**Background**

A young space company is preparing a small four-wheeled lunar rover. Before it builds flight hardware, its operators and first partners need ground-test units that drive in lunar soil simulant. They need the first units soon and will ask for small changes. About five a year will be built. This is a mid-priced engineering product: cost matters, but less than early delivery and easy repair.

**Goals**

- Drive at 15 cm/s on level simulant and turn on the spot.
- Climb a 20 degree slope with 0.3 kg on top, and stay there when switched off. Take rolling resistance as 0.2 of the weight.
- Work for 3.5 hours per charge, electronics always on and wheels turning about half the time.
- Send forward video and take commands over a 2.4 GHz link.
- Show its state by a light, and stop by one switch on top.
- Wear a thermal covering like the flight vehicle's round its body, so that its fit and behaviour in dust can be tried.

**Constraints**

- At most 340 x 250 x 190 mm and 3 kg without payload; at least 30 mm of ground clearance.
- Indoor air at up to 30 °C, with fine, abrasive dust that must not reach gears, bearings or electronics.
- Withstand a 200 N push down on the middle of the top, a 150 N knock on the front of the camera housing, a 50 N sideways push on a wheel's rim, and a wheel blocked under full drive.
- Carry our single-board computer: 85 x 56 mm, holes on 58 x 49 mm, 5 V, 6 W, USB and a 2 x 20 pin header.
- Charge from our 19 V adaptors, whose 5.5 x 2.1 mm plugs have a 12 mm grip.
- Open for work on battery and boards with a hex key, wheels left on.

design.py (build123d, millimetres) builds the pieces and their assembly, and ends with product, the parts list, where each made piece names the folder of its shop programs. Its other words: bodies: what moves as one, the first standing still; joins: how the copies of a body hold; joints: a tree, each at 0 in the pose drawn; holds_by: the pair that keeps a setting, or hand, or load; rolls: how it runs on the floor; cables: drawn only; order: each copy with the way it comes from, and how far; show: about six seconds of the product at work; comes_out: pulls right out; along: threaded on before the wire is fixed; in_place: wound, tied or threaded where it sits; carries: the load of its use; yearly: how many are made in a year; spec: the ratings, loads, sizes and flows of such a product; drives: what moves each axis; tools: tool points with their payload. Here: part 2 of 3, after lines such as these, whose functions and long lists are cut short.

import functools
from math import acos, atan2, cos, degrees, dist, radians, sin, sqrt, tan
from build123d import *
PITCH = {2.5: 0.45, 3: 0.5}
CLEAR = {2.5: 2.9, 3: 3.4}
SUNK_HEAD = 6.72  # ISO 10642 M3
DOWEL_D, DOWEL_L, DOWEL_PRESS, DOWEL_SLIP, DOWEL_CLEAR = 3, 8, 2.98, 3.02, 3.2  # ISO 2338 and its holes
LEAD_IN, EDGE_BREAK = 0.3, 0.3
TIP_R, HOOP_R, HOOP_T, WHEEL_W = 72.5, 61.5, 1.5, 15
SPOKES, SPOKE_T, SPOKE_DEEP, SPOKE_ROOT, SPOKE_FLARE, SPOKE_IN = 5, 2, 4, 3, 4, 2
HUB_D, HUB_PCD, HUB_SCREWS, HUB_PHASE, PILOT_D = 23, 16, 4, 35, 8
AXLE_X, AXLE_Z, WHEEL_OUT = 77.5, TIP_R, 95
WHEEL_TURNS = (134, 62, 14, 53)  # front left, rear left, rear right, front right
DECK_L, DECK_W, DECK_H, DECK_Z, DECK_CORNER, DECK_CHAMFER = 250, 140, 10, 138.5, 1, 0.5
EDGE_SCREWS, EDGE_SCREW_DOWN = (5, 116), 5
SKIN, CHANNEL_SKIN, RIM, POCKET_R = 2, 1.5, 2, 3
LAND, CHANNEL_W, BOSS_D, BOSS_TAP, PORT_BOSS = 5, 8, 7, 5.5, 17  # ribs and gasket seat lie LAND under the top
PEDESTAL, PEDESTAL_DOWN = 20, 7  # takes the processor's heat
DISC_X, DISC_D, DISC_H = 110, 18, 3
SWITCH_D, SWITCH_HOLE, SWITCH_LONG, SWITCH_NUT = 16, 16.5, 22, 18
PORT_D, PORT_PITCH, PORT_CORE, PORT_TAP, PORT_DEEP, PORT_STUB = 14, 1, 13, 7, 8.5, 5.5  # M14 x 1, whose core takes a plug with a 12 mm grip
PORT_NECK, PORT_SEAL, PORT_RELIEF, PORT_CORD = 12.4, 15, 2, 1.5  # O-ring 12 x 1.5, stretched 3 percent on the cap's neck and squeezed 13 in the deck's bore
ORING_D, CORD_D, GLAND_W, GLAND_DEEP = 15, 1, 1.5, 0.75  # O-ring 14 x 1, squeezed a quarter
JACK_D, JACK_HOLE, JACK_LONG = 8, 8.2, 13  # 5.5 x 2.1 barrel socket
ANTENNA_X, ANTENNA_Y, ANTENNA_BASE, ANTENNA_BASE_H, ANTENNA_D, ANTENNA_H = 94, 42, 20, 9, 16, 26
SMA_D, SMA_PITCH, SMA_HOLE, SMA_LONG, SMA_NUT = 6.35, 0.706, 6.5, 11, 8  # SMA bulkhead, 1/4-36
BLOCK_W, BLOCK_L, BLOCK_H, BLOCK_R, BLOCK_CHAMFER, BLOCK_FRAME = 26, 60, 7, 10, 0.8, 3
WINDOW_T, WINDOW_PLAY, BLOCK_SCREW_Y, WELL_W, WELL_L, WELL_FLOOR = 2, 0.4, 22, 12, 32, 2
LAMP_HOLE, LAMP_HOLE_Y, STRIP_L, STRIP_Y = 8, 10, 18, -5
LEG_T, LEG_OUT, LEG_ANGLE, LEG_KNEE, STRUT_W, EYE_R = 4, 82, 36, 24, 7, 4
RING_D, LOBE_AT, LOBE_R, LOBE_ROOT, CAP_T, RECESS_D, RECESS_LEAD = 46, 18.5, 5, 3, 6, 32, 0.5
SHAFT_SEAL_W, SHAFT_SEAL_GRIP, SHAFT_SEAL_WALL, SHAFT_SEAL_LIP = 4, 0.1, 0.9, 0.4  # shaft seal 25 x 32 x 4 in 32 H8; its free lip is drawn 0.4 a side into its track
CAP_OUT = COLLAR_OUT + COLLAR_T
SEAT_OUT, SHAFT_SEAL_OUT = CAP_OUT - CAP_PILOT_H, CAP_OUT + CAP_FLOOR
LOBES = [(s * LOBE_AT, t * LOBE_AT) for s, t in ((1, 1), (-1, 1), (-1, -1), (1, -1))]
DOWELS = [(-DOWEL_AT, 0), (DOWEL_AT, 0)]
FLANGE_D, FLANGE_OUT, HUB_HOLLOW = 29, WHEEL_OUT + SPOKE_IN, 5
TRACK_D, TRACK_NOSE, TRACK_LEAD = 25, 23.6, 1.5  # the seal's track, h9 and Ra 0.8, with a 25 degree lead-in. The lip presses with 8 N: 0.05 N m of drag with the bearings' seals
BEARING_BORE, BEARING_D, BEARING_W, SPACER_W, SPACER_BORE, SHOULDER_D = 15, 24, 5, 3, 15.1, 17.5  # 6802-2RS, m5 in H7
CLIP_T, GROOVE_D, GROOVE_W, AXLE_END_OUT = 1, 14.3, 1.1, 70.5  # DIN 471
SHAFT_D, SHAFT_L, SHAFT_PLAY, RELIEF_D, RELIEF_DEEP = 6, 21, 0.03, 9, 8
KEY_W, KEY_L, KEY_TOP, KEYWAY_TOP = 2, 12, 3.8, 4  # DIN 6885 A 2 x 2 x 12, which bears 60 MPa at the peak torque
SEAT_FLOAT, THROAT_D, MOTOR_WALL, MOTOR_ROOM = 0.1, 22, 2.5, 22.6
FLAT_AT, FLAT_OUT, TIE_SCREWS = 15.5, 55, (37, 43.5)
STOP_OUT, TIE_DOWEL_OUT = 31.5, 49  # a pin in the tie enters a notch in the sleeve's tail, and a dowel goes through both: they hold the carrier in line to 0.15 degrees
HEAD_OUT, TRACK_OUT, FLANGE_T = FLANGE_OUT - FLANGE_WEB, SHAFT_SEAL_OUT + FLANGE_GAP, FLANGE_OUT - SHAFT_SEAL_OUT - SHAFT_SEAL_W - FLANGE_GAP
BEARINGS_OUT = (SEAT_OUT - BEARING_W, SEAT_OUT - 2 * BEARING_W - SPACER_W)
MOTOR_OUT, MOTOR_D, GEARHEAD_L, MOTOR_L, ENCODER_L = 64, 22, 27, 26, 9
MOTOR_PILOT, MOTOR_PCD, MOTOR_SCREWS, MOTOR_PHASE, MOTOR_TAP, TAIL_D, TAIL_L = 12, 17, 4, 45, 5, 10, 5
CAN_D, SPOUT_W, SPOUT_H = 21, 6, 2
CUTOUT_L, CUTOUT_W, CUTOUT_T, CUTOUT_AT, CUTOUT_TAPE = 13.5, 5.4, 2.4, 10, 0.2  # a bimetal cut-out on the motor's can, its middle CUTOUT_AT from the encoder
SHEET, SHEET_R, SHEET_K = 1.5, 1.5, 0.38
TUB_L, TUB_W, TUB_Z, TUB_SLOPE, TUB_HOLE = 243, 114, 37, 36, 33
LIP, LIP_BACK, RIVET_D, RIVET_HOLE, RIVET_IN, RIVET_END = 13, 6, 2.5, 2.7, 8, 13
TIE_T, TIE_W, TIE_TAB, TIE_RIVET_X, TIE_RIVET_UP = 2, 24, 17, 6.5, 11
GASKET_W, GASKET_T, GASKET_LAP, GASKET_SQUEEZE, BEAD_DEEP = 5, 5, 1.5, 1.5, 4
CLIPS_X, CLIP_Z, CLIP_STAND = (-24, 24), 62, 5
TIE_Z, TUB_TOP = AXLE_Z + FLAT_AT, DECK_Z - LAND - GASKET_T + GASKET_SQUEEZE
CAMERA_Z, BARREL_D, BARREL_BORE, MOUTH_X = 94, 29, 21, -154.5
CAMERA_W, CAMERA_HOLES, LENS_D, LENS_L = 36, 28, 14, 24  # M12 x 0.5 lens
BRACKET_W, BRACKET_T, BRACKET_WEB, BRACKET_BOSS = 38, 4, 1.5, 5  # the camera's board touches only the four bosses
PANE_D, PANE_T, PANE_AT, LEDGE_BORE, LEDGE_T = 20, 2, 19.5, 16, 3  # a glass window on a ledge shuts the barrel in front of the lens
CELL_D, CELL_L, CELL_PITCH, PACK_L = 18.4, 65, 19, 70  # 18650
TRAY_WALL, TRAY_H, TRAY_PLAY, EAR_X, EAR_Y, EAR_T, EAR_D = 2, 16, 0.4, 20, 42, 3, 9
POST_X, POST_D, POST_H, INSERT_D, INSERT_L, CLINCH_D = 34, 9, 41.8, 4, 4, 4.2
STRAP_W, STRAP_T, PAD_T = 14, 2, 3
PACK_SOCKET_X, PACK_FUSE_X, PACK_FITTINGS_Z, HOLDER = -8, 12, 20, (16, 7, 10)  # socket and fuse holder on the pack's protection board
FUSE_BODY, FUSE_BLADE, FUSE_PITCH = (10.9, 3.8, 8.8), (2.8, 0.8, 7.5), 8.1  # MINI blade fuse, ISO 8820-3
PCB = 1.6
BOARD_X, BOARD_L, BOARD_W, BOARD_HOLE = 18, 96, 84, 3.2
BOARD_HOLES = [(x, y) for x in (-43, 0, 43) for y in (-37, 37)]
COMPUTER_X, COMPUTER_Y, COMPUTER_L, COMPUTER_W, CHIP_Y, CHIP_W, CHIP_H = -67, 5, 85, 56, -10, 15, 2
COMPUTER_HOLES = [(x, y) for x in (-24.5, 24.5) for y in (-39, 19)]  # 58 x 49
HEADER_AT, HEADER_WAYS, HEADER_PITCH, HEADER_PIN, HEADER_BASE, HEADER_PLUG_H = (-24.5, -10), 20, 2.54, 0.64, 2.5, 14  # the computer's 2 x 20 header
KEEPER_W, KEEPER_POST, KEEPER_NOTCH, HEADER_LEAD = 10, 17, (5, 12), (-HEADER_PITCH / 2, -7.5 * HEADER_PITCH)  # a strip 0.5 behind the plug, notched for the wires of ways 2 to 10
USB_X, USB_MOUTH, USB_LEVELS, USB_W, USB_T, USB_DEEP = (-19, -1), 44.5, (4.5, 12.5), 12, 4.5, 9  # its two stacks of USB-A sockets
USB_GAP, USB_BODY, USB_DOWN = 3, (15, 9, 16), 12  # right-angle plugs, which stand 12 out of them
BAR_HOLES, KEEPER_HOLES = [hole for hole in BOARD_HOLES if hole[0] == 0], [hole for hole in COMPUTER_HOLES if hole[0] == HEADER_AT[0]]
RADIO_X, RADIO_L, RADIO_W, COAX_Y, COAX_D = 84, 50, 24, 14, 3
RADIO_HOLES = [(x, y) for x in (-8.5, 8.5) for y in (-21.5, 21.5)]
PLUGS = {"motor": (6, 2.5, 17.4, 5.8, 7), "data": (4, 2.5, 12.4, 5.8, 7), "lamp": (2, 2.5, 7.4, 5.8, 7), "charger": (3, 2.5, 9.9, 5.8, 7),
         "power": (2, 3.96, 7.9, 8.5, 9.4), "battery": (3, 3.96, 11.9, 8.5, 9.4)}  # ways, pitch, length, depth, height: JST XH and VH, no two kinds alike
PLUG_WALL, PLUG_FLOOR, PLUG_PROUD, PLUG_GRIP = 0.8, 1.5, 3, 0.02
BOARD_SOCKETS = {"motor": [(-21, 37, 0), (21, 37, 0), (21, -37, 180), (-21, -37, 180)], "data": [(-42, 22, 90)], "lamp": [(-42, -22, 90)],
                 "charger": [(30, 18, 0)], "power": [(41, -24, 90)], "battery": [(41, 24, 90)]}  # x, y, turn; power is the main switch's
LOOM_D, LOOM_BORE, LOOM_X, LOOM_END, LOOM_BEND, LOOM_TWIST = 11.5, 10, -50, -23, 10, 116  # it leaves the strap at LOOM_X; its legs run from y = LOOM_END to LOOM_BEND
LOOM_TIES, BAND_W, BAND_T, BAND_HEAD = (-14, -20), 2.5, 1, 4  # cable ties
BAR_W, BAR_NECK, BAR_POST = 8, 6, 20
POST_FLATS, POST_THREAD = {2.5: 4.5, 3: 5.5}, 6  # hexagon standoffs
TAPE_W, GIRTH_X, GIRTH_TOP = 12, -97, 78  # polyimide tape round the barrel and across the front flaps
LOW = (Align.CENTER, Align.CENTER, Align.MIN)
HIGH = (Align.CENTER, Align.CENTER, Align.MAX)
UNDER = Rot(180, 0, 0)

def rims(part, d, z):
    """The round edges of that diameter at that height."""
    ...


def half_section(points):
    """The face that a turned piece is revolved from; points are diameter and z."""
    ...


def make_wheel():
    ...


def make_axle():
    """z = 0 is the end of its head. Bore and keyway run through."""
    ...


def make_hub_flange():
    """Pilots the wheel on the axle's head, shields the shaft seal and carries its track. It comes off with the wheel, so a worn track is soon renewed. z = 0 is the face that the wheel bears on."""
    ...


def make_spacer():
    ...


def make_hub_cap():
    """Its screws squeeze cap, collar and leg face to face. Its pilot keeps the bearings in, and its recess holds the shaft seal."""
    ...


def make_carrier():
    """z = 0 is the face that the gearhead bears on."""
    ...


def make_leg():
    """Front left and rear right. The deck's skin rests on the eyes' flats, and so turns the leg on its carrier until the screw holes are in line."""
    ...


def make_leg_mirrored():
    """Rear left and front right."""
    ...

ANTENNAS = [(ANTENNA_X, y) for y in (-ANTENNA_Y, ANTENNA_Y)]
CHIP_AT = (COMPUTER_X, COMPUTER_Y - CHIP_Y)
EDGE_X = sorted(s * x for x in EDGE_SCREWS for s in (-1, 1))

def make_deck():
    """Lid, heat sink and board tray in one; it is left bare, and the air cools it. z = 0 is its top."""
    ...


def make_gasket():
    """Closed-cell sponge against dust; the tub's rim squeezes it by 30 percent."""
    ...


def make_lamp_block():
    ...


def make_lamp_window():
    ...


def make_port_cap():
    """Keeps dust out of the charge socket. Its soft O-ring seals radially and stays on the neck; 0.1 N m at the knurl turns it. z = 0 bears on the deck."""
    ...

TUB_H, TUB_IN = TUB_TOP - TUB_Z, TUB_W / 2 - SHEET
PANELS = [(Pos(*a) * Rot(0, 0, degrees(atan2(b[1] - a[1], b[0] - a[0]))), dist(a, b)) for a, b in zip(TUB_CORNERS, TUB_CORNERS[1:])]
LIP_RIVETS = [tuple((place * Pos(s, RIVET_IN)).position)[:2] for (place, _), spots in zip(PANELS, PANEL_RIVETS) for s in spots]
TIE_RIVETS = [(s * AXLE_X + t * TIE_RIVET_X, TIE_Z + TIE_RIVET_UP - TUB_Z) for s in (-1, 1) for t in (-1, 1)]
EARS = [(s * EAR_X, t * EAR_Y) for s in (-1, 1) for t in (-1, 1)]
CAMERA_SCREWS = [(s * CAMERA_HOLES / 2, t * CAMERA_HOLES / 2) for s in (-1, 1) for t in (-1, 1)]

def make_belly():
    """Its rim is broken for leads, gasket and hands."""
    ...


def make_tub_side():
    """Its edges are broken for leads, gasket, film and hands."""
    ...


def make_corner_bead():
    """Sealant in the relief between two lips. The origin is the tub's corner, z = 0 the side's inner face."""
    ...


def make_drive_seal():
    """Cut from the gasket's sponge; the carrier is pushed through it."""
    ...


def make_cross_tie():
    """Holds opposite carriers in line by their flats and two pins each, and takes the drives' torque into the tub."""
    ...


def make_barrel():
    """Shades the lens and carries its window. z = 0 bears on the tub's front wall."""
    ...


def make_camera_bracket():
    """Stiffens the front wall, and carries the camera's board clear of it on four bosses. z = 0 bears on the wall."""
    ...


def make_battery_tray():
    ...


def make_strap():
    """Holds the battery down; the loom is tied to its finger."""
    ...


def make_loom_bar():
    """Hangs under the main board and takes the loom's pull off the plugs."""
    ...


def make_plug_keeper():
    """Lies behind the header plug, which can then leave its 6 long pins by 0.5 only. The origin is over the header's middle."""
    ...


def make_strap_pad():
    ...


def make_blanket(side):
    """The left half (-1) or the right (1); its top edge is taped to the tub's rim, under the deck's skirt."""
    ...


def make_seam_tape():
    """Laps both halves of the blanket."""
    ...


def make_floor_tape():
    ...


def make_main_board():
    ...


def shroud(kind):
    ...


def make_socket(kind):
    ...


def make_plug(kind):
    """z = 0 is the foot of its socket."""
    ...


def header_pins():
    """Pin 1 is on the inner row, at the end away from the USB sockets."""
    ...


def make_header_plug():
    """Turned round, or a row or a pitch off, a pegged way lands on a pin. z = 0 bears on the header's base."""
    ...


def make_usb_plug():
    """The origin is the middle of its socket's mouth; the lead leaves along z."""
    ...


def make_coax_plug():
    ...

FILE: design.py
# ---- Bought units


def make_gearmotor():
    """Planetary head and brushed motor. z = 0 is the mounting face."""
    tail = -GEARHEAD_L - MOTOR_L
    with BuildPart() as case:
        revolve(half_section([(SHAFT_D + 0.05, -8), (SHAFT_D + 0.05, 2), (MOTOR_PILOT - 0.02, 2), (MOTOR_PILOT - 0.02, 0), (MOTOR_D - 1, 0), (MOTOR_D, -0.5), (MOTOR_D, -GEARHEAD_L),
                              (CAN_D, -GEARHEAD_L), (CAN_D, tail), (TAIL_D, tail), (TAIL_D, tail - TAIL_L), (0, tail - TAIL_L), (0, -8)]), Axis.Z)
        with PolarLocations(MOTOR_PCD / 2, MOTOR_SCREWS, MOTOR_PHASE):
            Hole(2.5 / 2, MOTOR_TAP)
    return case.part


def make_gearmotor_shaft():
    with BuildPart() as shaft:
        with Locations((0, 0, -8)):
            Cylinder(SHAFT_D / 2, SHAFT_L + 8, align=LOW)
        chamfer(rims(shaft, SHAFT_D, SHAFT_L), LEAD_IN)
        with BuildSketch(Plane.YZ):
            with Locations((0, SHAFT_L - 1 - KEY_L / 2)):
                SlotOverall(KEY_L, KEY_W, 90)
        extrude(amount=KEY_TOP)
    return shaft.part


def make_encoder():
    """Hall board and magnet disc under a cap; the drive's six-core lead leaves by the spout."""
    with BuildPart() as encoder:
        Cylinder(MOTOR_D / 2, ENCODER_L, align=HIGH)
        with Locations((0, 0, -ENCODER_L / 2)):
            Box(MOTOR_D / 2 + SPOUT_H, SPOUT_W, SPOUT_W, align=(Align.MIN, Align.CENTER, Align.CENTER))
        Hole(TAIL_D / 2, TAIL_L)
    return encoder.part


def make_cutout():
    """In series with the winding. The origin is on the motor's axis; its bed of thermal epoxy is drawn with it"""
    with BuildPart() as cutout:
        Box(CAN_D / 2 + CUTOUT_T, CUTOUT_W, CUTOUT_L, align=(Align.MIN, Align.CENTER, Align.CENTER))
        Cylinder(CAN_D / 2, CUTOUT_L, mode=Mode.SUBTRACT)
    return cutout.part


def band_section(d, w, reach, t):
    """A band t thick, drawn taut round a circle of d and a block w wide that reaches along x."""
    turn = atan2(w / 2, reach) + acos(d / 2 / dist((reach, w / 2), (0, 0)))
    with BuildSketch() as inside:
        Circle(d / 2)
        Polygon((0, 0), (d / 2 * cos(turn), -d / 2 * sin(turn)), (reach, -w / 2), (reach, w / 2), (d / 2 * cos(turn), d / 2 * sin(turn)), align=None)
    with BuildSketch() as band:
        add(inside.sketch)
        offset(amount=t)
        add(inside.sketch, mode=Mode.SUBTRACT)
    return band.sketch


def make_cutout_tape():
    with BuildPart() as tape:
        extrude(band_section(CAN_D, CUTOUT_W, CAN_D / 2 + CUTOUT_T, CUTOUT_TAPE), TAPE_W / 2, both=True)
    return tape.part


def make_loom_tie():
    """The origin is on the loom's axis, and the bar lies toward +x."""
    with BuildPart() as tie:
        extrude(band_section(LOOM_D, BAR_NECK, LOOM_D / 2 + STRAP_T, BAND_T), BAND_W / 2, both=True)
        with Locations((-LOOM_D / 2, 0)):
            Box(BAND_HEAD, BAND_HEAD, BAND_HEAD, align=(Align.MAX, Align.CENTER, Align.CENTER))
    return tie.part


def make_loom_wrap():
    """The origin is the centre of its bend."""
    leg_end = LOOM_END - LOOM_BEND
    with BuildPart() as wrap:
        with BuildLine():
            Line((-LOOM_R, leg_end), (-LOOM_R, 0))
            ThreePointArc((-LOOM_R, 0), (0, LOOM_R), (LOOM_R, 0))
            Line((LOOM_R, 0), (LOOM_R, leg_end))
        with BuildSketch(Plane((-LOOM_R, leg_end, 0), z_dir=(0, 1, 0))):
            Circle(LOOM_D / 2)
            Circle(LOOM_BORE / 2, mode=Mode.SUBTRACT)
        sweep()
    return wrap.part


def make_shaft_seal():
    """A rubber-covered steel cup with a springy lip. Its open side faces the soil and is packed with grease. z = 0 is its back."""
    outside, wall, lip, t = RECESS_D + SHAFT_SEAL_GRIP, RECESS_D - 2 * SHAFT_SEAL_WALL, TRACK_D - 2 * SHAFT_SEAL_LIP, SHAFT_SEAL_WALL
    with BuildPart() as seal:
        revolve(half_section([(TRACK_D + 2 * t, 0), (outside, 0), (outside, SHAFT_SEAL_W), (wall, SHAFT_SEAL_W), (wall, t), (TRACK_D + 3 * t, t),
                              (lip + 2 * t, SHAFT_SEAL_W - t / 3), (TRACK_D, SHAFT_SEAL_W - t / 3), (lip, SHAFT_SEAL_W - t)]), Axis.Z)
        chamfer(rims(seal, outside, 0), LEAD_IN)
    return seal.part


def make_ring(bore, outside):
    with BuildPart() as ring:
        Cylinder(outside / 2, BEARING_W, align=LOW)
        Hole(bore / 2)
    return ring.part


def make_circlip():
    with BuildPart() as clip:
        with BuildSketch():
            with Locations((0.4, 0)):
                Circle(GROOVE_D / 2 + 1.8)
            with Locations((-GROOVE_D / 2 - 1.6, 2.6), (-GROOVE_D / 2 - 1.6, -2.6)):
                Circle(1.6)
                Circle(0.85, mode=Mode.SUBTRACT)
            Circle(GROOVE_D / 2, mode=Mode.SUBTRACT)
            Rectangle(BEARING_D, 1.4, align=(Align.MAX, Align.CENTER), mode=Mode.SUBTRACT)
        extrude(amount=CLIP_T)
    return clip.part


def make_battery():
    """Two rows of three cells in end frames, with the protection board on one frame. Its socket lies behind its fuse, so no unfused wire leaves the pack."""
    with BuildPart() as pack:
        with BuildSketch(Plane.XZ.offset(-PACK_L / 2 + 1)):
            with Locations((0, CELL_PITCH)):
                with GridLocations(CELL_PITCH, CELL_PITCH, 3, 2):
                    Circle(CELL_D / 2)
        extrude(amount=CELL_L)
        for start in (-PACK_L / 2, CELL_L - PACK_L / 2 - 6):
            with BuildSketch(Plane.XZ.offset(start)):
                RectangleRounded(3 * CELL_PITCH, 2 * CELL_PITCH, 4, align=(Align.CENTER, Align.MIN))
            extrude(amount=8)
        with Locations((0, -PACK_L / 2, 3)):
            Box(50, 4, 2 * CELL_PITCH - 6, align=(Align.CENTER, Align.MIN, Align.MIN))
        with Locations(PACK_SOCKET):
            add(shroud("battery"))
        with Locations(PACK_FUSE):
            Box(*HOLDER, align=HIGH)
            with GridLocations(FUSE_PITCH, 0, 2, 1):
                Box(FUSE_BLADE[0], FUSE_BLADE[1] - PLUG_GRIP, FUSE_BLADE[2] + 0.5, align=HIGH, mode=Mode.SUBTRACT)
    return pack.part


def make_pack_fuse():
    with BuildPart() as fuse:
        Box(*FUSE_BODY, align=LOW)
        with GridLocations(FUSE_PITCH, 0, 2, 1):
            Box(*FUSE_BLADE, align=HIGH)
    return fuse.part


def make_computer():
    """The processor lies on the side that faces the deck."""
    with BuildPart() as computer:
        with BuildSketch():
            RectangleRounded(COMPUTER_W, COMPUTER_L, 3)
            with Locations(*COMPUTER_HOLES):
                Circle(CLEAR[2.5] / 2, mode=Mode.SUBTRACT)
        extrude(amount=PCB)
        with Locations((0, CHIP_Y)):
            Box(CHIP_W, CHIP_W, CHIP_H, align=HIGH)
        for x, y, size in ((18, USB_MOUTH - 10.5, (16, 21, 13.5)), *[(x, USB_MOUTH - 8.5, (14, 17, 16)) for x in USB_X], (0, -8, (14, 11, 1)), (0, 10, (11, 13, 1))):
            with Locations((x, y, PCB)):
                Box(*size, align=LOW)
        with Locations(*[(x, USB_MOUTH, PCB + z) for x in USB_X for z in USB_LEVELS]):
            Box(USB_W, USB_DEEP, USB_T, align=(Align.CENTER, Align.MAX, Align.CENTER), mode=Mode.SUBTRACT)
        with Locations((*HEADER_AT, PCB)):
            Box(2 * HEADER_PITCH, HEADER_WAYS * HEADER_PITCH, HEADER_BASE, align=LOW)
            with Locations(*header_pins()):
                Box(HEADER_PIN, HEADER_PIN, HEADER_BASE + 6, align=LOW)
    return computer.part


def make_thermal_pad():
    with BuildPart() as pad:
        Box(CHIP_W, CHIP_W, DECK_H - PEDESTAL_DOWN - CHIP_H + 0.2, align=HIGH)
    return pad.part


def make_radio():
    with BuildPart() as radio:
        with BuildSketch():
            RectangleRounded(RADIO_W, RADIO_L, 2)
            with Locations(*RADIO_HOLES):
                Circle(CLEAR[2.5] / 2, mode=Mode.SUBTRACT)
        extrude(amount=PCB)
        with Locations((4, 0, PCB)):
            Box(13, 20, 2.5, align=LOW)
            with GridLocations(0, 2 * COAX_Y, 1, 2):
                Box(5, 5, 4, align=LOW)
                with Locations((0, 0, 4)):
                    Hole(COAX_D / 2, 3)
        with Locations(RADIO_SOCKET):
            add(shroud("data"))
    return radio.part


def make_camera():
    """z = 0 is the board's face toward the lens."""
    with BuildPart() as camera:
        with BuildSketch():
            RectangleRounded(CAMERA_W, CAMERA_W, 2)
            with Locations(*CAMERA_SCREWS):
                Circle(CLEAR[2.5] / 2, mode=Mode.SUBTRACT)
        extrude(amount=-PCB)
        revolve(half_section([(0, 0), (LENS_D + 3, 0), (LENS_D + 3, 10), (12, 10), (12, LENS_L - 5), (LENS_D, LENS_L - 5), (LENS_D, LENS_L), (LENS_D - 3, LENS_L), (LENS_D - 5, LENS_L - 1), (0, LENS_L - 1)]), Axis.Z)
        with Locations(CAMERA_SOCKET):
            add(shroud("data"))
    return camera.part


def make_camera_window():
    with BuildPart() as pane:
        Cylinder(PANE_D / 2, PANE_T, align=LOW)
    return pane.part


def make_antenna():
    with BuildPart() as antenna:
        Cylinder(ANTENNA_BASE / 2, ANTENNA_BASE_H, align=LOW)
        fillet(rims(antenna, ANTENNA_BASE, ANTENNA_BASE_H), 1.5)
        Cylinder(ANTENNA_D / 2, ANTENNA_H, align=LOW)
        fillet(rims(antenna, ANTENNA_D, ANTENNA_H), ANTENNA_D / 2 - 1)
        Cylinder(SMA_D / 2, SMA_LONG, align=HIGH)
    return antenna.part


def make_switch():
    with BuildPart() as switch:
        revolve(half_section([(0, DISC_H), (12, DISC_H), (12, DISC_H - 0.5), (12.4, DISC_H - 0.5), (12.4, DISC_H), (DISC_D - 1, DISC_H), (DISC_D, DISC_H - 0.5), (DISC_D, 0),
                              (SWITCH_D, 0), (SWITCH_D, -12), (SWITCH_D - 2, -12), (SWITCH_D - 2, -SWITCH_LONG), (0, -SWITCH_LONG)]), Axis.Z)
        with Locations((0, -3, -SWITCH_LONG), (0, 3, -SWITCH_LONG)):
            Box(2.8, 0.6, 4, align=HIGH)
    return switch.part


def make_jack():
    with BuildPart() as jack:
        revolve(half_section([(0, -8), (0, 1), (2.1, 1), (2.1, -7), (5.7, -7), (5.7, 2), (10, 2), (10, 0), (JACK_D, 0), (JACK_D, -8), (6.5, -8), (6.5, -JACK_LONG), (0, -JACK_LONG)]), Axis.Z)
    return jack.part


def make_o_ring(d, cord):
    with BuildPart() as ring:
        Torus(d / 2, cord / 2)
    return ring.part


def make_lamp_strip():
    with BuildPart() as strip:
        Box(8, STRIP_L, 0.8, align=LOW)
        with GridLocations(0, STRIP_L / 3, 1, 3):
            Box(3.5, 2.8, 2, align=LOW)
    return strip.part


def make_cable_clip():
    with BuildPart() as clip:
        Box(12, 12, 1.5, align=LOW)
        with Locations(Pos(0, 0, CLIP_STAND) * Rot(0, 90, 0)):
            Cylinder(3.8, 6)
            Cylinder(2.4, 6, mode=Mode.SUBTRACT)
        with Locations((0, 0, CLIP_STAND)):
            Box(6, 2, 5, align=LOW, mode=Mode.SUBTRACT)
    return clip.part


def make_screw(d, long):
    """ISO 4762."""
    head, key = {2.5: (4.5, 2), 3: (5.5, 2.5)}[d]
    with BuildPart() as screw:
        Cylinder(head / 2, d, align=LOW)
        Cylinder(d / 2, long, align=HIGH)
        chamfer(rims(screw, head, d) + rims(screw, d, -long), d / 10)
        with BuildSketch(Plane.XY.offset(d)):
            RegularPolygon(key / 2, 6, major_radius=False)
        extrude(amount=-0.55 * d, mode=Mode.SUBTRACT)
    return screw.part


def make_sunk_screw(long):
    """ISO 10642 M3."""
    with BuildPart() as screw:
        revolve(half_section([(0, 0), (SUNK_HEAD, 0), (3, (3 - SUNK_HEAD) / 2), (3, -long), (0, -long)]), Axis.Z)
        chamfer(rims(screw, 3, -long), LEAD_IN)
        with BuildSketch():
            RegularPolygon(1, 6, major_radius=False)
        extrude(amount=-1.3, mode=Mode.SUBTRACT)
    return screw.part


def make_dowel():
    with BuildPart() as dowel:
        Cylinder(DOWEL_D / 2, DOWEL_L, align=LOW)
        chamfer(dowel.edges().filter_by(GeomType.CIRCLE), LEAD_IN)
    return dowel.part


def make_nut(d, flats, high):
    with BuildPart() as nut:
        with BuildSketch():
            RegularPolygon(flats / 2, 6, major_radius=False, rotation=30)
        extrude(amount=high)
        Hole(d / 2)
    return nut.part


def make_standoff(d, long):
    """Male and female; z = 0 is its shoulder."""
    with BuildPart() as standoff:
        with BuildSketch():
            RegularPolygon(POST_FLATS[d] / 2, 6, major_radius=False)
        extrude(amount=long)
        Cylinder(d / 2, POST_THREAD, align=HIGH)
        chamfer(rims(standoff, d, -POST_THREAD), d / 10)
        with Locations((0, 0, long)):
            Hole(d / 2, POST_THREAD)
    return standoff.part


def make_rivet(grip):
    with BuildPart() as rivet:
        Cylinder(RIVET_D / 2, grip, align=HIGH)
        with Locations(Pos(0, 0, 0), Pos(0, 0, -grip) * UNDER):
            Cone(2.2, 1, 1.5, align=LOW)
    return rivet.part


def make_clinch_nut():
    with BuildPart() as nut:
        Cylinder(6.3 / 2, 1.5, align=LOW)
        Cylinder(CLINCH_D / 2, 0.9, align=HIGH)
        Hole(3 / 2)
    return nut.part


def make_insert():
    with BuildPart() as insert:
        Cylinder(INSERT_D / 2, INSERT_L, align=HIGH)
        Hole(3 / 2)
    return insert.part


# ---- Places

CORNERS = ("front left", "rear left", "rear right", "front right")
STATIONS = [Pos(x, 0, AXLE_Z) * Rot(0, 0, turn) * Rot(90, 0, 0) for x, turn in ((-AXLE_X, 0), (AXLE_X, 0), (AXLE_X, 180), (-AXLE_X, 180))]  # z points outward, y up
HUBS = [station * Rot(0, 0, turn) for station, turn in zip(STATIONS, WHEEL_TURNS)]
MOTORS = [station * Pos(0, 0, MOTOR_OUT) * Rot(0, 0, 180 * k) for k, station in enumerate(STATIONS)]
ENCODERS = [motor * Pos(0, 0, -GEARHEAD_L - MOTOR_L) for motor in MOTORS]
CUTOUTS = [encoder * Pos(0, 0, CUTOUT_AT) for encoder in ENCODERS]
SIDES = [Pos(0, 0, TUB_Z) * Rot(0, 0, turn) * Rot(90, 0, 0) for turn in (0, 180)]
DECK = Pos(0, 0, DECK_Z)
BOARD, COMPUTER, RADIO = (Pos(x, y, DECK_Z - DECK_H) * UNDER for x, y in ((BOARD_X, 0), (COMPUTER_X, COMPUTER_Y), (RADIO_X, 0)))
NOSE = Pos(-TUB_L / 2, 0, CAMERA_Z) * Rot(0, -90, 0)
CAMERA = NOSE * Pos(0, 0, -SHEET - BRACKET_T)
TRAY = Pos(0, 0, TUB_Z + SHEET)
BATTERY, STRAP, BAR = TRAY * Pos(0, 0, TRAY_WALL), TRAY * Pos(0, 0, POST_H), Pos(BOARD_X, 0, DECK_Z - DECK_H - PCB - BAR_POST - STRAP_T)
PACK_SOCKET, PACK_FUSE = Pos(PACK_SOCKET_X, -(PACK_L + PLUGS["battery"][3]) / 2, PACK_FITTINGS_Z), Pos(PACK_FUSE_X, -(PACK_L + HOLDER[1]) / 2, PACK_FITTINGS_Z + HOLDER[2])
LOOM_LOW, LOOM_HIGH = Vector(LOOM_X, 0, STRAP.position.Z + STRAP_T + LOOM_D / 2), BAR.position - (0, 0, LOOM_D / 2)
LOOM_R = (LOOM_HIGH - LOOM_LOW).length / 2
LOOM = Pos(0, LOOM_BEND) * Pos((LOOM_LOW + LOOM_HIGH) / 2) * Rot(0, -(LOOM_HIGH - LOOM_LOW).get_angle(Vector(1, 0, 0)), 0)
RADIO_SOCKET, CAMERA_SOCKET = Pos(-7, 0, PCB) * Rot(0, 0, 90), Pos(-8, 0, -PCB) * UNDER * Rot(0, 0, 90)
SOCKETS = {kind: [BOARD * Pos(x, y, PCB) * Rot(0, 0, turn) for x, y, turn in places] for kind, places in BOARD_SOCKETS.items()}
DATA_PLUGS = [*SOCKETS["data"], RADIO * RADIO_SOCKET, CAMERA * CAMERA_SOCKET]
HEADER_PLUG, USB_PLUGS = COMPUTER * Pos(*HEADER_AT, PCB + HEADER_BASE), [COMPUTER * Pos(x, USB_MOUTH, PCB + USB_LEVELS[0]) for x in USB_X]
COAX_PLUGS = [RADIO * Pos(4, y, PCB + 4) for y in (COAX_Y, -COAX_Y)]
CLIPS = [side * Pos(x, CLIP_Z - TUB_Z, TUB_IN) * UNDER for side in SIDES for x in CLIPS_X]


def out(z):
    return Pos(0, 0, z)


if __name__ == "__main__":
    wheel, axle, hub_flange, spacer, hub_cap, shaft_seal, carrier = make_wheel(), make_axle(), make_hub_flange(), make_spacer(), make_hub_cap(), make_shaft_seal(), make_carrier()
    leg, leg_mirrored, tub_side, cross_tie = make_leg(), make_leg_mirrored(), make_tub_side(), make_cross_tie()
    gearmotor, shaft, encoder, circlip, antenna = make_gearmotor(), make_gearmotor_shaft(), make_encoder(), make_circlip(), make_antenna()
    inner_ring, outer_ring = make_ring(BEARING_BORE, 17.9), make_ring(18, BEARING_D)
    m3x6, m3x8, sunk_m3x12, m25x6, m25x12 = make_screw(3, 6), make_screw(3, 8), make_sunk_screw(12), make_screw(2.5, 6), make_screw(2.5, 12)
    lip_rivet, tie_rivet, clinch_nut, insert, clip = make_rivet(2 * SHEET), make_rivet(SHEET + TIE_T), make_clinch_nut(), make_insert(), make_cable_clip()
    corner_bead, drive_seal, dowel, usb_plug = make_corner_bead(), make_drive_seal(), make_dowel(), make_usb_plug()
    cutout, cutout_tape, loom_tie, bar_post, keeper_post = make_cutout(), make_cutout_tape(), make_loom_tie(), make_standoff(3, BAR_POST), make_standoff(2.5, KEEPER_POST)
    sockets, plugs, coax_plug, sma_nut = {k: make_socket(k) for k in PLUGS}, {k: make_plug(k) for k in PLUGS}, make_coax_plug(), make_nut(SMA_D, SMA_NUT, 2)
    assembly = Compound(children=[
        out(TUB_Z) * make_belly(),  # Belly-1
        *[SIDES[0] * out(z) * tub_side for z in (TUB_IN, -TUB_W / 2)],  # Tub side
        *[Pos(x, 0, TIE_Z) * cross_tie for x in (-AXLE_X, AXLE_X)],  # Cross tie
        *[Pos(x, y, TIE_Z + (TIE_T - DOWEL_L) / 2) * dowel for x in (-AXLE_X, AXLE_X) for y in (-STOP_OUT, STOP_OUT)],  # Stop pin
        *[station * Pos(0, FLAT_AT + (TIE_T - DOWEL_L) / 2, TIE_DOWEL_OUT) * Rot(-90, 0, 0) * dowel for station in STATIONS],  # Tie dowel
        *[side * Pos(x, y, TUB_W / 2) * lip_rivet for side in SIDES for x, y in LIP_RIVETS],  # Lip rivet
        *[side * Pos(x, y, TUB_W / 2) * tie_rivet for side in SIDES for x, y in TIE_RIVETS],  # Tie rivet
        *[Pos(x, y, TUB_Z) * UNDER * clinch_nut for x, y in EARS],  # Clinch nut
        *[side * corner * out(TUB_IN) * corner_bead for side in SIDES for corner, _ in PANELS[1:]],  # Corner bead
        *[station * out(TUB_W / 2) * drive_seal for station in STATIONS],  # Drive seal
        *[place * clip for place in CLIPS],  # Cable clip
        out(TUB_Z) * make_floor_tape(),  # Floor tape-1
        make_blanket(-1),  # Blanket left-1
        make_blanket(1),  # Blanket right-1
        make_seam_tape(),  # Seam tape-1
        NOSE * make_barrel(),  # Barrel-1
        NOSE * out(PANE_AT) * make_camera_window(),  # Camera window-1
        NOSE * out(-SHEET) * UNDER * make_camera_bracket(),  # Camera bracket-1
        CAMERA * make_camera(),  # Camera-1
        *[CAMERA * Pos(x, y, -PCB) * UNDER * m25x12 for x, y in CAMERA_SCREWS],  # Camera screw
        TRAY * make_battery_tray(),  # Battery tray-1
        *[TRAY * Pos(x, y, EAR_T) * m3x6 for x, y in EARS],  # Tray screw
        *[TRAY * Pos(x, 0, POST_H) * insert for x in (-POST_X, POST_X)],  # Insert
        BATTERY * make_battery(),  # Battery-1
        BATTERY * PACK_FUSE * make_pack_fuse(),  # Pack fuse-1
        STRAP * make_strap(),  # Strap-1
        TRAY * out(POST_H - PAD_T) * make_strap_pad(),  # Strap pad-1
        *[TRAY * Pos(x, 0, POST_H + STRAP_T) * m3x6 for x in (-POST_X, POST_X)],  # Strap screw
        *[station * out(MOTOR_OUT) * carrier for station in STATIONS],  # Carrier
        *[motor * gearmotor for motor in MOTORS],  # Gearmotor
        *[hub * out(MOTOR_OUT) * shaft for hub in HUBS],  # Gearmotor shaft
        *[place * encoder for place in ENCODERS],  # Encoder
        *[place * cutout for place in CUTOUTS],  # Thermal cut-out
        *[place * cutout_tape for place in CUTOUTS],  # Can tape
        *[motor * spot * out(MOTOR_WALL) * m25x6 for motor in MOTORS for spot in PolarLocations(MOTOR_PCD / 2, MOTOR_SCREWS, MOTOR_PHASE)],  # Motor screw

        *[station * out(LEG_OUT) * leg for station in STATIONS[::2]],  # Leg A
        *[station * out(LEG_OUT) * leg_mirrored for station in STATIONS[1::2]],  # Leg B
        *[station * Pos(x, y, LEG_OUT) * dowel for station in STATIONS for x, y in DOWELS],  # Leg dowel
        *[station * out(CAP_OUT) * hub_cap for station in STATIONS],  # Hub cap
        *[station * Pos(x, y, CAP_OUT + CAP_T) * sunk_m3x12 for station in STATIONS for x, y in LOBES],  # Cap screw
        *[station * out(SHAFT_SEAL_OUT) * shaft_seal for station in STATIONS],  # Shaft seal
        *[station * out(z) * outer_ring for station in STATIONS for z in BEARINGS_OUT],  # Bearing outer ring
        *[hub * out(z) * inner_ring for hub in HUBS for z in BEARINGS_OUT],  # Bearing inner ring
        *[hub * out(BEARINGS_OUT[1] + BEARING_W) * spacer for hub in HUBS],  # Bearing spacer
        *[hub * out(BEARINGS_OUT[1] - CLIP_T) * circlip for hub in HUBS],  # Retaining ring
        *[hub * out(HEAD_OUT) * axle for hub in HUBS],  # Axle
        *[hub * out(FLANGE_OUT) * hub_flange for hub in HUBS],  # Hub flange
        *[hub * out(WHEEL_OUT) * wheel for hub in HUBS],  # Wheel
        *[hub * spot * out(FLANGE_OUT + SPOKE_DEEP) * m3x8 for hub in HUBS for spot in PolarLocations(HUB_PCD / 2, HUB_SCREWS, HUB_PHASE)],  # Wheel screw
        *[station * Pos(0, FLAT_AT + TIE_T, z) * Rot(-90, 0, 0) * m3x6 for station in STATIONS for z in TIE_SCREWS],  # Tie screw
        DECK * make_deck(),  # Deck-1
        DECK * out(-LAND - GASKET_T) * make_gasket(),  # Gasket-1
        *[side * Pos(x, DECK_Z - EDGE_SCREW_DOWN - TUB_Z, DECK_W / 2) * m3x6 for side in SIDES for x in EDGE_X],  # Edge screw
        *[DECK * Pos(x, y) * antenna for x, y in ANTENNAS],  # Antenna
        *[DECK * Pos(x, y, -LAND) * UNDER * sma_nut for x, y in ANTENNAS],  # Antenna nut
        DECK * Pos(DISC_X, 0) * make_switch(),  # Main switch-1
        DECK * Pos(DISC_X, 0, -LAND) * UNDER * make_nut(SWITCH_D, SWITCH_NUT, 3),  # Switch nut-1
        DECK * Pos(-DISC_X, 0, -PORT_DEEP) * make_jack(),  # Charge socket-1
        DECK * Pos(-DISC_X, 0, -DECK_H) * UNDER * make_nut(JACK_D, 13, 4),  # Socket nut-1
        DECK * Pos(-DISC_X, 0) * make_port_cap(),  # Port cap-1
        DECK * Pos(-DISC_X, 0, -PORT_RELIEF / 2) * make_o_ring(PORT_SEAL - PORT_CORD, PORT_CORD),  # Cap O-ring-1
        DECK * Pos(0, LAMP_HOLE_Y, CORD_D / 2 - GLAND_DEEP) * make_o_ring(ORING_D, CORD_D),  # Deck O-ring-1
        DECK * make_lamp_block(),  # Lamp block-1
        DECK * out(BLOCK_H - WINDOW_T) * make_lamp_window(),  # Lamp window-1
        DECK * Pos(0, STRIP_Y, WELL_FLOOR) * make_lamp_strip(),  # Lamp strip-1
        *[DECK * Pos(0, y, -SKIN) * UNDER * m3x6 for y in (-BLOCK_SCREW_Y, BLOCK_SCREW_Y)],  # Block screw
        BOARD * make_main_board(),  # Main board-1
        *[BOARD * Pos(x, y, PCB) * m3x6 for x, y in BOARD_HOLES if (x, y) not in BAR_HOLES],  # Board screw
        *[BOARD * Pos(x, y, PCB) * bar_post for x, y in BAR_HOLES],  # Bar standoff
        BAR * make_loom_bar(),  # Loom bar-1
        *[BAR * Pos(x, y) * UNDER * m3x6 for x, y in BAR_HOLES],  # Bar screw
        LOOM * make_loom_wrap(),  # Loom wrap-1
        *[Pos(at + (0, y, 0)) * Rot(0, turn, 0) * Rot(90, 0, 0) * loom_tie for at, turn in ((LOOM_LOW, 90), (LOOM_HIGH, -90)) for y in LOOM_TIES],  # Loom tie
        COMPUTER * make_computer(),  # Computer-1
        DECK * Pos(*CHIP_AT, -PEDESTAL_DOWN) * make_thermal_pad(),  # Thermal pad-1
        *[COMPUTER * Pos(x, y, PCB) * m25x6 for x, y in COMPUTER_HOLES if (x, y) not in KEEPER_HOLES],  # Computer screw
        *[COMPUTER * Pos(x, y, PCB) * keeper_post for x, y in KEEPER_HOLES],  # Keeper standoff
        COMPUTER * Pos(*HEADER_AT, PCB + KEEPER_POST) * make_plug_keeper(),  # Plug keeper-1
        *[COMPUTER * Pos(x, y, PCB + KEEPER_POST + STRAP_T) * m25x6 for x, y in KEEPER_HOLES],  # Keeper screw
        RADIO * make_radio(),  # Radio-1
        *[RADIO * Pos(x, y, PCB) * m25x6 for x, y in RADIO_HOLES],  # Radio screw
        *[place * sockets["motor"] for place in SOCKETS["motor"]],  # Motor socket
        SOCKETS["battery"][0] * sockets["battery"],  # Battery socket-1
        SOCKETS["power"][0] * sockets["power"],  # Power socket-1
        SOCKETS["charger"][0] * sockets["charger"],  # Charger socket-1
        SOCKETS["data"][0] * sockets["data"],  # Data socket-1
        SOCKETS["lamp"][0] * sockets["lamp"],  # Lamp socket-1
        *[place * plugs["motor"] for place in SOCKETS["motor"]],  # Motor plug
        *[place * plugs["battery"] for place in (SOCKETS["battery"][0], BATTERY * PACK_SOCKET)],  # Battery plug
        SOCKETS["power"][0] * plugs["power"],  # Power plug-1
        SOCKETS["charger"][0] * plugs["charger"],  # Charger plug-1
        HEADER_PLUG * make_header_plug(),  # Header plug-1
        *[place * usb_plug for place in USB_PLUGS],  # USB plug
        *[place * plugs["data"] for place in DATA_PLUGS],  # Data plug
        SOCKETS["lamp"][0] * plugs["lamp"],  # Lamp plug-1
        *[place * coax_plug for place in COAX_PLUGS],  # Coax plug
    ])


# ---- Product


def copies(name, count, k=0):
    """The k-th set of so many copies."""
    return [f"{name}-{k * count + n + 1}" for n in range(count)]


def made(folder, material, finish, **more):
    return {"folder": folder, "material": material, "finish": finish, **more}


def bought(name, finish, grams, **more):
    return {"bought": name, "finish": finish, "grams": grams, **more}


def thread(male, d, pitch, z0, z1, x=0, y=0):
    return {"male": male, "d": d, "pitch": pitch, "from": [x, y, z0], "to": [x, y, z1]}


def put(names, way=None, travel=20):
    return {"put": [names] if isinstance(names, str) else names, **({"from": list(way), "travel": travel} if way else {})}


def lead(d, colour, *points):
    """A cable through points, each with its direction."""
    return {"d": d, "finish": f"{colour} plastic", "through": [["body", [round(v, 2) for v in at], list(way)] for at, way in points]}


def plug_top(place, kind, pin=0):
    return tuple((place * Pos(pin * PLUGS[kind][1] / 2, 0, PLUGS[kind][-1] + PLUG_PROUD)).position)


UP, DOWN, AFT, FORE, LEFT, RIGHT = (0, 0, 1), (0, 0, -1), (1, 0, 0), (-1, 0, 0), (0, -1, 0), (0, 1, 0)
OUTWARD, INWARD = (LEFT, LEFT, RIGHT, RIGHT), (RIGHT, RIGHT, LEFT, LEFT)
LEGS = ("Leg A-1", "Leg B-1", "Leg A-2", "Leg B-2")
GEARMOTOR = "DC gear motor 22 mm, 12 V 5 W, insulation class F, 256:1, keyed 6 mm shaft, with Hall sensors and six-core lead"
BEARING = "ball bearing 6802-2RS, 15 x 24 x 5, greased, with two rubber lip seals"
PLATE, SHEET_ALLOY = "aluminium 6061-T6", "aluminium 5052-H32"


def drive_steps(k):
    """One wheel drive, built on the bench and pinned to its tie. Its leg is still loose, held upright by its dowels in the collar's holes."""
    n = k + 1
    return [{"group": f"drive {n}", "steps": [
        put(f"Carrier-{n}"), put([f"Gearmotor-{n}", f"Gearmotor shaft-{n}", f"Encoder-{n}"], INWARD[k], 60), put(copies("Motor screw", 4, k), OUTWARD[k], 30),
        put(f"Thermal cut-out-{n}", (AFT, FORE, FORE, AFT)[k]), {"put": [f"Can tape-{n}"], "in_place": "wound"},
        {"group": f"leg {n}", "steps": [put(LEGS[k]), put(copies("Leg dowel", 2, k), OUTWARD[k])]}, put(f"@leg {n}", INWARD[k], 90)]},
        put(f"@drive {n}", OUTWARD[k], 70), put(f"Tie dowel-{n}", UP, 50), put(copies("Tie screw", 2, k), UP, 50)]


def hub_steps(k):
    """With the deck screwed on, each leg has settled to it; only then do the cap's screws clamp it to its carrier."""
    n, (outer_a, outer_b), (inner_a, inner_b) = k + 1, copies("Bearing outer ring", 2, k), copies("Bearing inner ring", 2, k)
    return [{"group": f"hub {n}", "steps": [put(f"Axle-{n}"), put([outer_a, inner_a], INWARD[k]), put(f"Bearing spacer-{n}", INWARD[k]), put([outer_b, inner_b], INWARD[k]), put(f"Retaining ring-{n}", INWARD[k])]},
            put(f"@hub {n}", OUTWARD[k], 25),
            {"group": f"cap {n}", "steps": [put(f"Hub cap-{n}"), put(f"Shaft seal-{n}", OUTWARD[k])]}, put(f"@cap {n}", OUTWARD[k]), put(copies("Cap screw", 4, k), OUTWARD[k]),
            put(f"Hub flange-{n}", OUTWARD[k]), put(f"Wheel-{n}", OUTWARD[k]), put(copies("Wheel screw", HUB_SCREWS, k), OUTWARD[k])]


def through_loom(d, slot):
    """A lead's way from the wrap's mouth on the strap to its mouth on the bar, where it lies at the angle slot."""
    r, points = (LOOM_BORE - d) / 2 - 0.1, []
    for a, y in ((0, LOOM_END - LOOM_BEND), *[(a, 0) for a in range(0, 181, 45)], (180, LOOM_END - LOOM_BEND)):
        twist, section = radians(slot - LOOM_TWIST * (1 - a / 180)), LOOM * Pos(0, y) * Rot(0, 0, -a)
        points.append(((section * Pos(-LOOM_R - r * cos(twist), 0, r * sin(twist))).position, [round(v, 3) for v in Plane(section).y_dir]))
    return points


def motor_lead(k):
    """From the encoder through the loom to the main board; the rear leads reach it along the tub's sides, in two clips each."""
    spout, side = (ENCODERS[k] * Pos(MOTOR_D / 2 + SPOUT_H, 0, -ENCODER_L / 2)).position, OUTWARD[k][1]
    wall = [((48, side * 23, 68), (0, side, -0.2)), *[((x, side * (TUB_IN - CLIP_STAND), CLIP_Z), FORE) for x in (CLIPS_X[1] + 4, CLIPS_X[0] - 4)]]
    in_tub = ([((-54, -18, 68), (0, -1, -0.4)), ((-54, -25, 66), (0, -1, -0.2)), ((-54, -37, 76), UP)],
              [*wall, ((-46, -43, 72), (-0.6, 0.6, 0.7))],
              [*wall, ((-43, 35, 62), LEFT), ((-43, -22, 65), LEFT), ((-45, -33, 75), UP)],
              [((-52, -6, 68), (0, -1, -0.2)), ((-52, -27, 64), LEFT), ((-52, -40, 77), UP)])[k]
    under_deck = ([((7, -35, 104), (-1, -0.3, 0.3))],
                  [((29, -35, 104), (1, -0.3, 0.3))],
                  [((32, -33, 99), AFT), ((42, -23, 101), RIGHT), ((39, 26, 106), RIGHT)],
                  [((4, -33, 99), FORE), ((-6, -23, 101), RIGHT), ((-3, 26, 106), RIGHT)])[k]
    return lead(3, "grey", (spout, (AFT, FORE, FORE, AFT)[k]), *in_tub, *through_loom(3, (116, 62, 8, 170)[k]), *under_deck, (plug_top(SOCKETS["motor"][k], "motor"), UP))


def cutout_leads(k):
    """Into the encoder's cap, where one meets the lead's first core and the other the motor's terminal."""
    r = (CAN_D + CUTOUT_T) / 2
    return [lead(0.9, "white", ((CUTOUTS[k] * Pos(r, y, -CUTOUT_L / 2)).position, INWARD[k]), ((ENCODERS[k] * Pos(r, y, (SPOUT_W - ENCODER_L) / 2)).position, INWARD[k])) for y in (-1.5, 1.5)]


BATTERY_PLUG, SWITCH_PLUG, CHARGE_PLUG = (SOCKETS[kind][0] for kind in ("battery", "power", "charger"))
USB_ENDS = [tuple((plug * Pos(0, USB_GAP + USB_BODY[1] / 2, USB_DOWN)).position) for plug in USB_PLUGS]
HEADER_END = tuple((HEADER_PLUG * Pos(*HEADER_LEAD, HEADER_PLUG_H)).position)
product = {
    "name": "Lunar micro rover",
    "yearly": 5,
    "pieces": {
        "Deck": made("deck", PLATE, "aluminium", threads=[thread(False, PORT_D, PORT_PITCH, -PORT_RELIEF, -PORT_TAP, -DISC_X)]),
        "Wheel": made("wheel", "aluminium 7075-T6", "aluminium"),
        "Axle": made("axle", "stainless steel 303", "stainless steel"),
        "Hub flange": made("hub_flange", "stainless steel 303", "stainless steel"),
        "Bearing spacer": made("bearing_spacer", "stainless steel 303", "stainless steel"),
        "Hub cap": made("hub_cap", PLATE, "aluminium"),
        "Carrier": made("carrier", PLATE, "aluminium"),
        "Leg A": made("leg_a", SHEET_ALLOY, "aluminium"),
        "Leg B": made("leg_b", SHEET_ALLOY, "aluminium"),
        "Belly": made("belly", SHEET_ALLOY, "aluminium"),
        "Tub side": made("tub_side", SHEET_ALLOY, "aluminium"),
        "Cross tie": made("cross_tie", SHEET_ALLOY, "aluminium"),
        "Gasket": made("gasket", "foam", "dark grey foam"),
        "Drive seal": made("drive_seal", "foam", "dark grey foam"),
        "Blanket left": made("blanket_left", "fabric", "gold"),
        "Blanket right": made("blanket_right", "fabric", "gold"),
        "Barrel": made("barrel", PLATE, "black paint"),
        "Camera bracket": made("camera_bracket", PLATE, "aluminium"),
        "Lamp block": made("lamp_block", PLATE, "aluminium"),
        "Lamp window": made("lamp_window", "acrylic", "white plastic"),
        "Port cap": made("port_cap", "stainless steel 303", "stainless steel", threads=[thread(True, PORT_D, PORT_PITCH, -PORT_RELIEF, -PORT_STUB)]),
        "Battery tray": made("battery_tray", "PETG", "black plastic"),
        "Strap": made("strap", SHEET_ALLOY, "aluminium"),
        "Strap pad": made("strap_pad", "foam", "dark grey foam"),
        "Loom bar": made("loom_bar", SHEET_ALLOY, "aluminium"),
        "Plug keeper": made("plug_keeper", SHEET_ALLOY, "aluminium"),
        "Main board": made("main_board", "FR4", "green"),
        "Gearmotor": bought(GEARMOTOR, "stainless steel", 92, threads=[thread(False, 2.5, PITCH[2.5], 0, -MOTOR_TAP, p.position.X, p.position.Y) for p in PolarLocations(MOTOR_PCD / 2, MOTOR_SCREWS, MOTOR_PHASE)]),
        "Gearmotor shaft": bought(GEARMOTOR, "steel", 5),
        "Encoder": bought(GEARMOTOR, "black plastic", 6),
        "Thermal cut-out": bought("bimetal thermal cut-out, normally closed, opens at 90 C, 24 V 2 A", "white plastic", 0.8),
        "Can tape": bought("polyimide tape 12 wide", "gold", 0.2, material="polyimide", flexible=True),
        "Bearing outer ring": bought(BEARING, "steel", 4.5),
        "Bearing inner ring": bought(BEARING, "steel", 2.9),
        "Shaft seal": bought("radial shaft seal 25 x 32 x 4, NBR lip", "black rubber", 2, material="rubber NBR"),
        "Retaining ring": bought("retaining ring DIN 471 15 x 1", "blackened steel", 0.7, material="spring steel", flexible=True),
        "Battery": bought("Li-ion battery pack 3S2P 18650, 11.1 V 5.2 Ah, 10 A, with balancing protection board, 10k thermistor, blade fuse holder and JST VH socket", "green plastic", 300),
        "Pack fuse": bought("MINI blade fuse 7.5 A 32 V", "brown plastic", 0.6),
        "Computer": bought("single-board computer 85 x 56, 5 V 6 W", "green plastic", 46),
        "Thermal pad": bought("thermal pad 15 x 15", "grey rubber", 1, material="silicone"),
        "Radio": bought("2.4 GHz diversity radio module, USB, 5 V 1.5 W", "blue plastic", 9),
        "Camera": bought("USB board camera with M12 lens, 60 degree field, 5 V 1 W", "black plastic", 20),
        "Camera window": bought("optical glass window 20 x 2", "clear", 1.6, material="glass"),
        "Antenna": bought("2.4 GHz stub antenna, SMA bulkhead, with coaxial lead", "black plastic", 12, threads=[thread(True, SMA_D, SMA_PITCH, 0, -SMA_LONG)]),
        "Antenna nut": bought("SMA bulkhead nut 1/4-36", "brass", 0.5, threads=[thread(False, SMA_D, SMA_PITCH, 0, 2)]),
        "Main switch": bought("latching push switch 16 mm, IP67, 24 V 15 A", "stainless steel", 14, threads=[thread(True, SWITCH_D, 1, 0, -12)]),
        "Switch nut": bought("panel nut M16 x 1", "stainless steel", 2, threads=[thread(False, SWITCH_D, 1, 0, 3)]),
        "Charge socket": {"bought": "JACK 5.5x2.1"},
        "Socket nut": {"bought": "ISO4035 M8x1"},
        "Deck O-ring": {"bought": "ORING 14x1"},
        "Cap O-ring": {"bought": "ORING 12x1.5", "material": "silicone"},  # 50 Shore A
        "Seam tape": bought("polyimide tape 12 wide", "gold", 2, material="polyimide", flexible=True),
        "Floor tape": bought("double-sided foam tape 19 x 1.5", "dark grey foam", 1, material="foam"),
        "Corner bead": bought("neutral-cure silicone sealant", "grey rubber", 0.15, material="silicone"),
        "Lamp strip": bought("LED strip, three white LEDs, 5 V 0.3 W", "white plastic", 1),
        "Motor socket": bought("JST XH header, 6 ways, 3 A", "white plastic", 0.6),
        "Data socket": bought("JST XH header, 4 ways, 3 A", "white plastic", 0.4),
        "Lamp socket": bought("JST XH header, 2 ways, 3 A", "white plastic", 0.2),
        "Power socket": bought("JST VH header, 2 ways, 10 A", "white plastic", 0.8),
        "Battery socket": bought("JST VH header, 3 ways, 10 A", "white plastic", 1.2),
        "Charger socket": bought("JST XH header, 3 ways, 3 A", "white plastic", 0.3),
        "Motor plug": bought("JST XH plug, 6 ways, 3 A", "white plastic", 0.8),
        "Data plug": bought("JST XH plug, 4 ways, 3 A", "white plastic", 0.5),
        "Lamp plug": bought("JST XH plug, 2 ways, 3 A", "white plastic", 0.3),
        "Power plug": bought("JST VH plug, 2 ways, 10 A", "white plastic", 1),
        "Battery plug": bought("JST VH plug, 3 ways, 10 A", "white plastic", 1.5),
        "Charger plug": bought("JST XH plug, 3 ways, 3 A", "white plastic", 0.4),
        "Header plug": bought("crimp plug, 2 x 20 ways at 2.54, 3 A, keyed by two polarising pegs", "black plastic", 3),
        "USB plug": bought("right-angle USB-A plug", "black plastic", 4),
        "Coax plug": bought("MMCX coaxial plug", "brass", 0.5),
        "Cable clip": bought("self-adhesive cable clip", "white plastic", 0.4),
        "Loom wrap": bought("spiral cable wrap, polyethylene, for a 10 mm bundle", "black plastic", 4, material="HDPE", flexible=True),
        "Loom tie": bought("cable tie 2.5 wide", "white plastic", 0.2, material="PA6", flexible=True),
        **{name: bought(f"hexagon standoff M{d} x {long}, male and female", "brass", grams, threads=[thread(True, d, PITCH[d], 0, -POST_THREAD), thread(False, d, PITCH[d], long, long - POST_THREAD)])
           for name, d, long, grams in (("Bar standoff", 3, BAR_POST, 4.4), ("Keeper standoff", 2.5, KEEPER_POST, 2.5))},
        **{name: {"bought": "ISO4762 M3x6", "finish": "stainless steel"} for name in ("Edge screw", "Tie screw", "Tray screw", "Strap screw", "Block screw", "Board screw", "Bar screw")},
        **{name: {"bought": "ISO4762 M2.5x6", "finish": "stainless steel"} for name in ("Motor screw", "Computer screw", "Keeper screw", "Radio screw")},
        "Wheel screw": {"bought": "ISO4762 M3x8", "finish": "stainless steel"},
        "Cap screw": {"bought": "ISO10642 M3x12", "finish": "stainless steel"},
        **{name: {"bought": "ISO2338 3x8", "finish": "stainless steel"} for name in ("Leg dowel", "Stop pin", "Tie dowel")},
        "Camera screw": {"bought": "ISO4762 M2.5x12", "finish": "stainless steel"},
        "Lip rivet": {"bought": "RIVET 2.5x3", "finish": "aluminium"},
        "Tie rivet": {"bought": "RIVET 2.5x3.5", "finish": "aluminium"},
        "Clinch nut": {"bought": "CLINCH M3"},
        "Insert": {"bought": "INSERT M3x4"},
    },
    "bodies": {"body": ["Belly-1"], "port cap": ["Port cap-1", "Cap O-ring-1"],
               **{f"{corner} wheel": [f"{name}-{k + 1}" for name in ("Wheel", "Hub flange", "Axle", "Bearing spacer", "Retaining ring", "Gearmotor shaft")] + copies("Bearing inner ring", 2, k) + copies("Wheel screw", HUB_SCREWS, k)
                  for k, corner in enumerate(CORNERS)}},
    # Every screw goes in with medium threadlocker, which is not listed as a join
    "joins": [
        *[[ring, f"Axle-{k + 1}", "press"] for k in range(4) for ring in copies("Bearing inner ring", 2, k)],
        *[[f"Shaft seal-{n}", f"Hub cap-{n}", "press"] for n in (1, 2, 3, 4)],
        *[[piece, f"Gearmotor-{n}", "glue"] for n in (1, 2, 3, 4) for piece in (f"Thermal cut-out-{n}", f"Can tape-{n}")],
        *[[tie, piece, "tie"] for k, holder in enumerate(("Strap-1", "Loom bar-1")) for tie in copies("Loom tie", 2, k) for piece in ("Loom wrap-1", holder)],
        *[[pin, f"Cross tie-{n}", "press"] for pin, n in zip(copies("Tie dowel", 4), (1, 2, 2, 1))],  # each stands 3 proud, so that pliers draw it
        *[[pin, leg, "press"] for k, leg in enumerate(LEGS) for pin in copies("Leg dowel", 2, k)],
        *[[pin, f"Cross tie-{k + 1}", "press"] for k in (0, 1) for pin in copies("Stop pin", 2, k)],
        ["Camera window-1", "Barrel-1", "glue"],  # bedded in silicone
        *[[nut, "Belly-1", "press"] for nut in copies("Clinch nut", 4)],
        *[[insert, "Battery tray-1", "press"] for insert in copies("Insert", 2)],  # melted in
        *[[piece, f"Tub side-{k + 1}", "glue"] for k in (0, 1) for piece in copies("Cable clip", 2, k) + copies("Drive seal", 2, k) + copies("Corner bead", 4, k)],
        ["Blanket left-1", "Tub side-1", "glue"], ["Blanket right-1", "Tub side-2", "glue"],  # transfer tape along the rim
        ["Floor tape-1", "Belly-1", "glue"], *[[tape, half, "glue"] for tape in ("Floor tape-1", "Seam tape-1") for half in ("Blanket left-1", "Blanket right-1")],
        ["Thermal pad-1", "Deck-1", "glue"],  # its own tack
        ["Gasket-1", "Deck-1", "glue"], ["Strap pad-1", "Strap-1", "glue"], ["Lamp strip-1", "Lamp block-1", "glue"], ["Lamp window-1", "Lamp block-1", "glue"],
        *[join for kind, count in (("Motor", 4), ("Battery", 1), ("Power", 1), ("Charger", 1), ("Data", 1), ("Lamp", 1)) for socket, plug in zip(copies(f"{kind} socket", count), copies(f"{kind} plug", count))
          for join in ([socket, "Main board-1", "solder"], [plug, socket, "press"])],
        ["Battery plug-2", "Battery-1", "press"], ["Pack fuse-1", "Battery-1", "press"],
        ["Data plug-2", "Radio-1", "press"], ["Data plug-3", "Camera-1", "press"], *[[plug, "Computer-1", "press"] for plug in ("Header plug-1", *copies("USB plug", 2))],
        *[[plug, "Radio-1", "press"] for plug in copies("Coax plug", 2)],
    ],
    "joints": [*[{"name": corner, "type": "hinge", "on": "body", "moves": f"{corner} wheel", "at": list((station * out(WHEEL_OUT + WHEEL_W / 2)).position), "axis": LEFT} for corner, station in zip(CORNERS, STATIONS)],
               {"name": "port cap", "type": "screw", "on": "body", "moves": "port cap", "at": [-DISC_X, 0, DECK_Z], "axis": UP, "pitch": PORT_PITCH, "range": [0, 360 * PORT_STUB / PORT_PITCH], "comes_out": True,
                "holds_by": ["Cap O-ring-1", "Deck-1"]}],
    # Running free on 11.1 V, 6900 rpm through 256:1 gives 160 deg/s, or 20 cm/s at the grouser tips.
    # Peak torque: the drivers' 0.7 A, less 0.06 A idle, x 15.4 mN m/A x 256 x 60 percent = 1.5 N m. The rated torque takes 0.27 A.
    # A 20 degree slope asks 0.4 N m of each downhill wheel, and so does a turn on the spot; the seals add 0.05.
    "drives": [{"joint": corner, "by": [f"Gearmotor-{k + 1}", f"Gearmotor shaft-{k + 1}"], "rated": 0.5, "peak": 1.5, "speed": 160, "brake": False} for k, corner in enumerate(CORNERS)],
    "rolls": {"along": FORE, "wheels": [[corner, f"Wheel-{k + 1}"] for k, corner in enumerate(CORNERS)]},
    "tools": [{"on": "Deck-1", "at": [-DECK_L / 4, 0, DECK_Z], "payload_kg": 0.3}],
    "carries": [{"on": ["Deck-1"], "newtons": 3}],
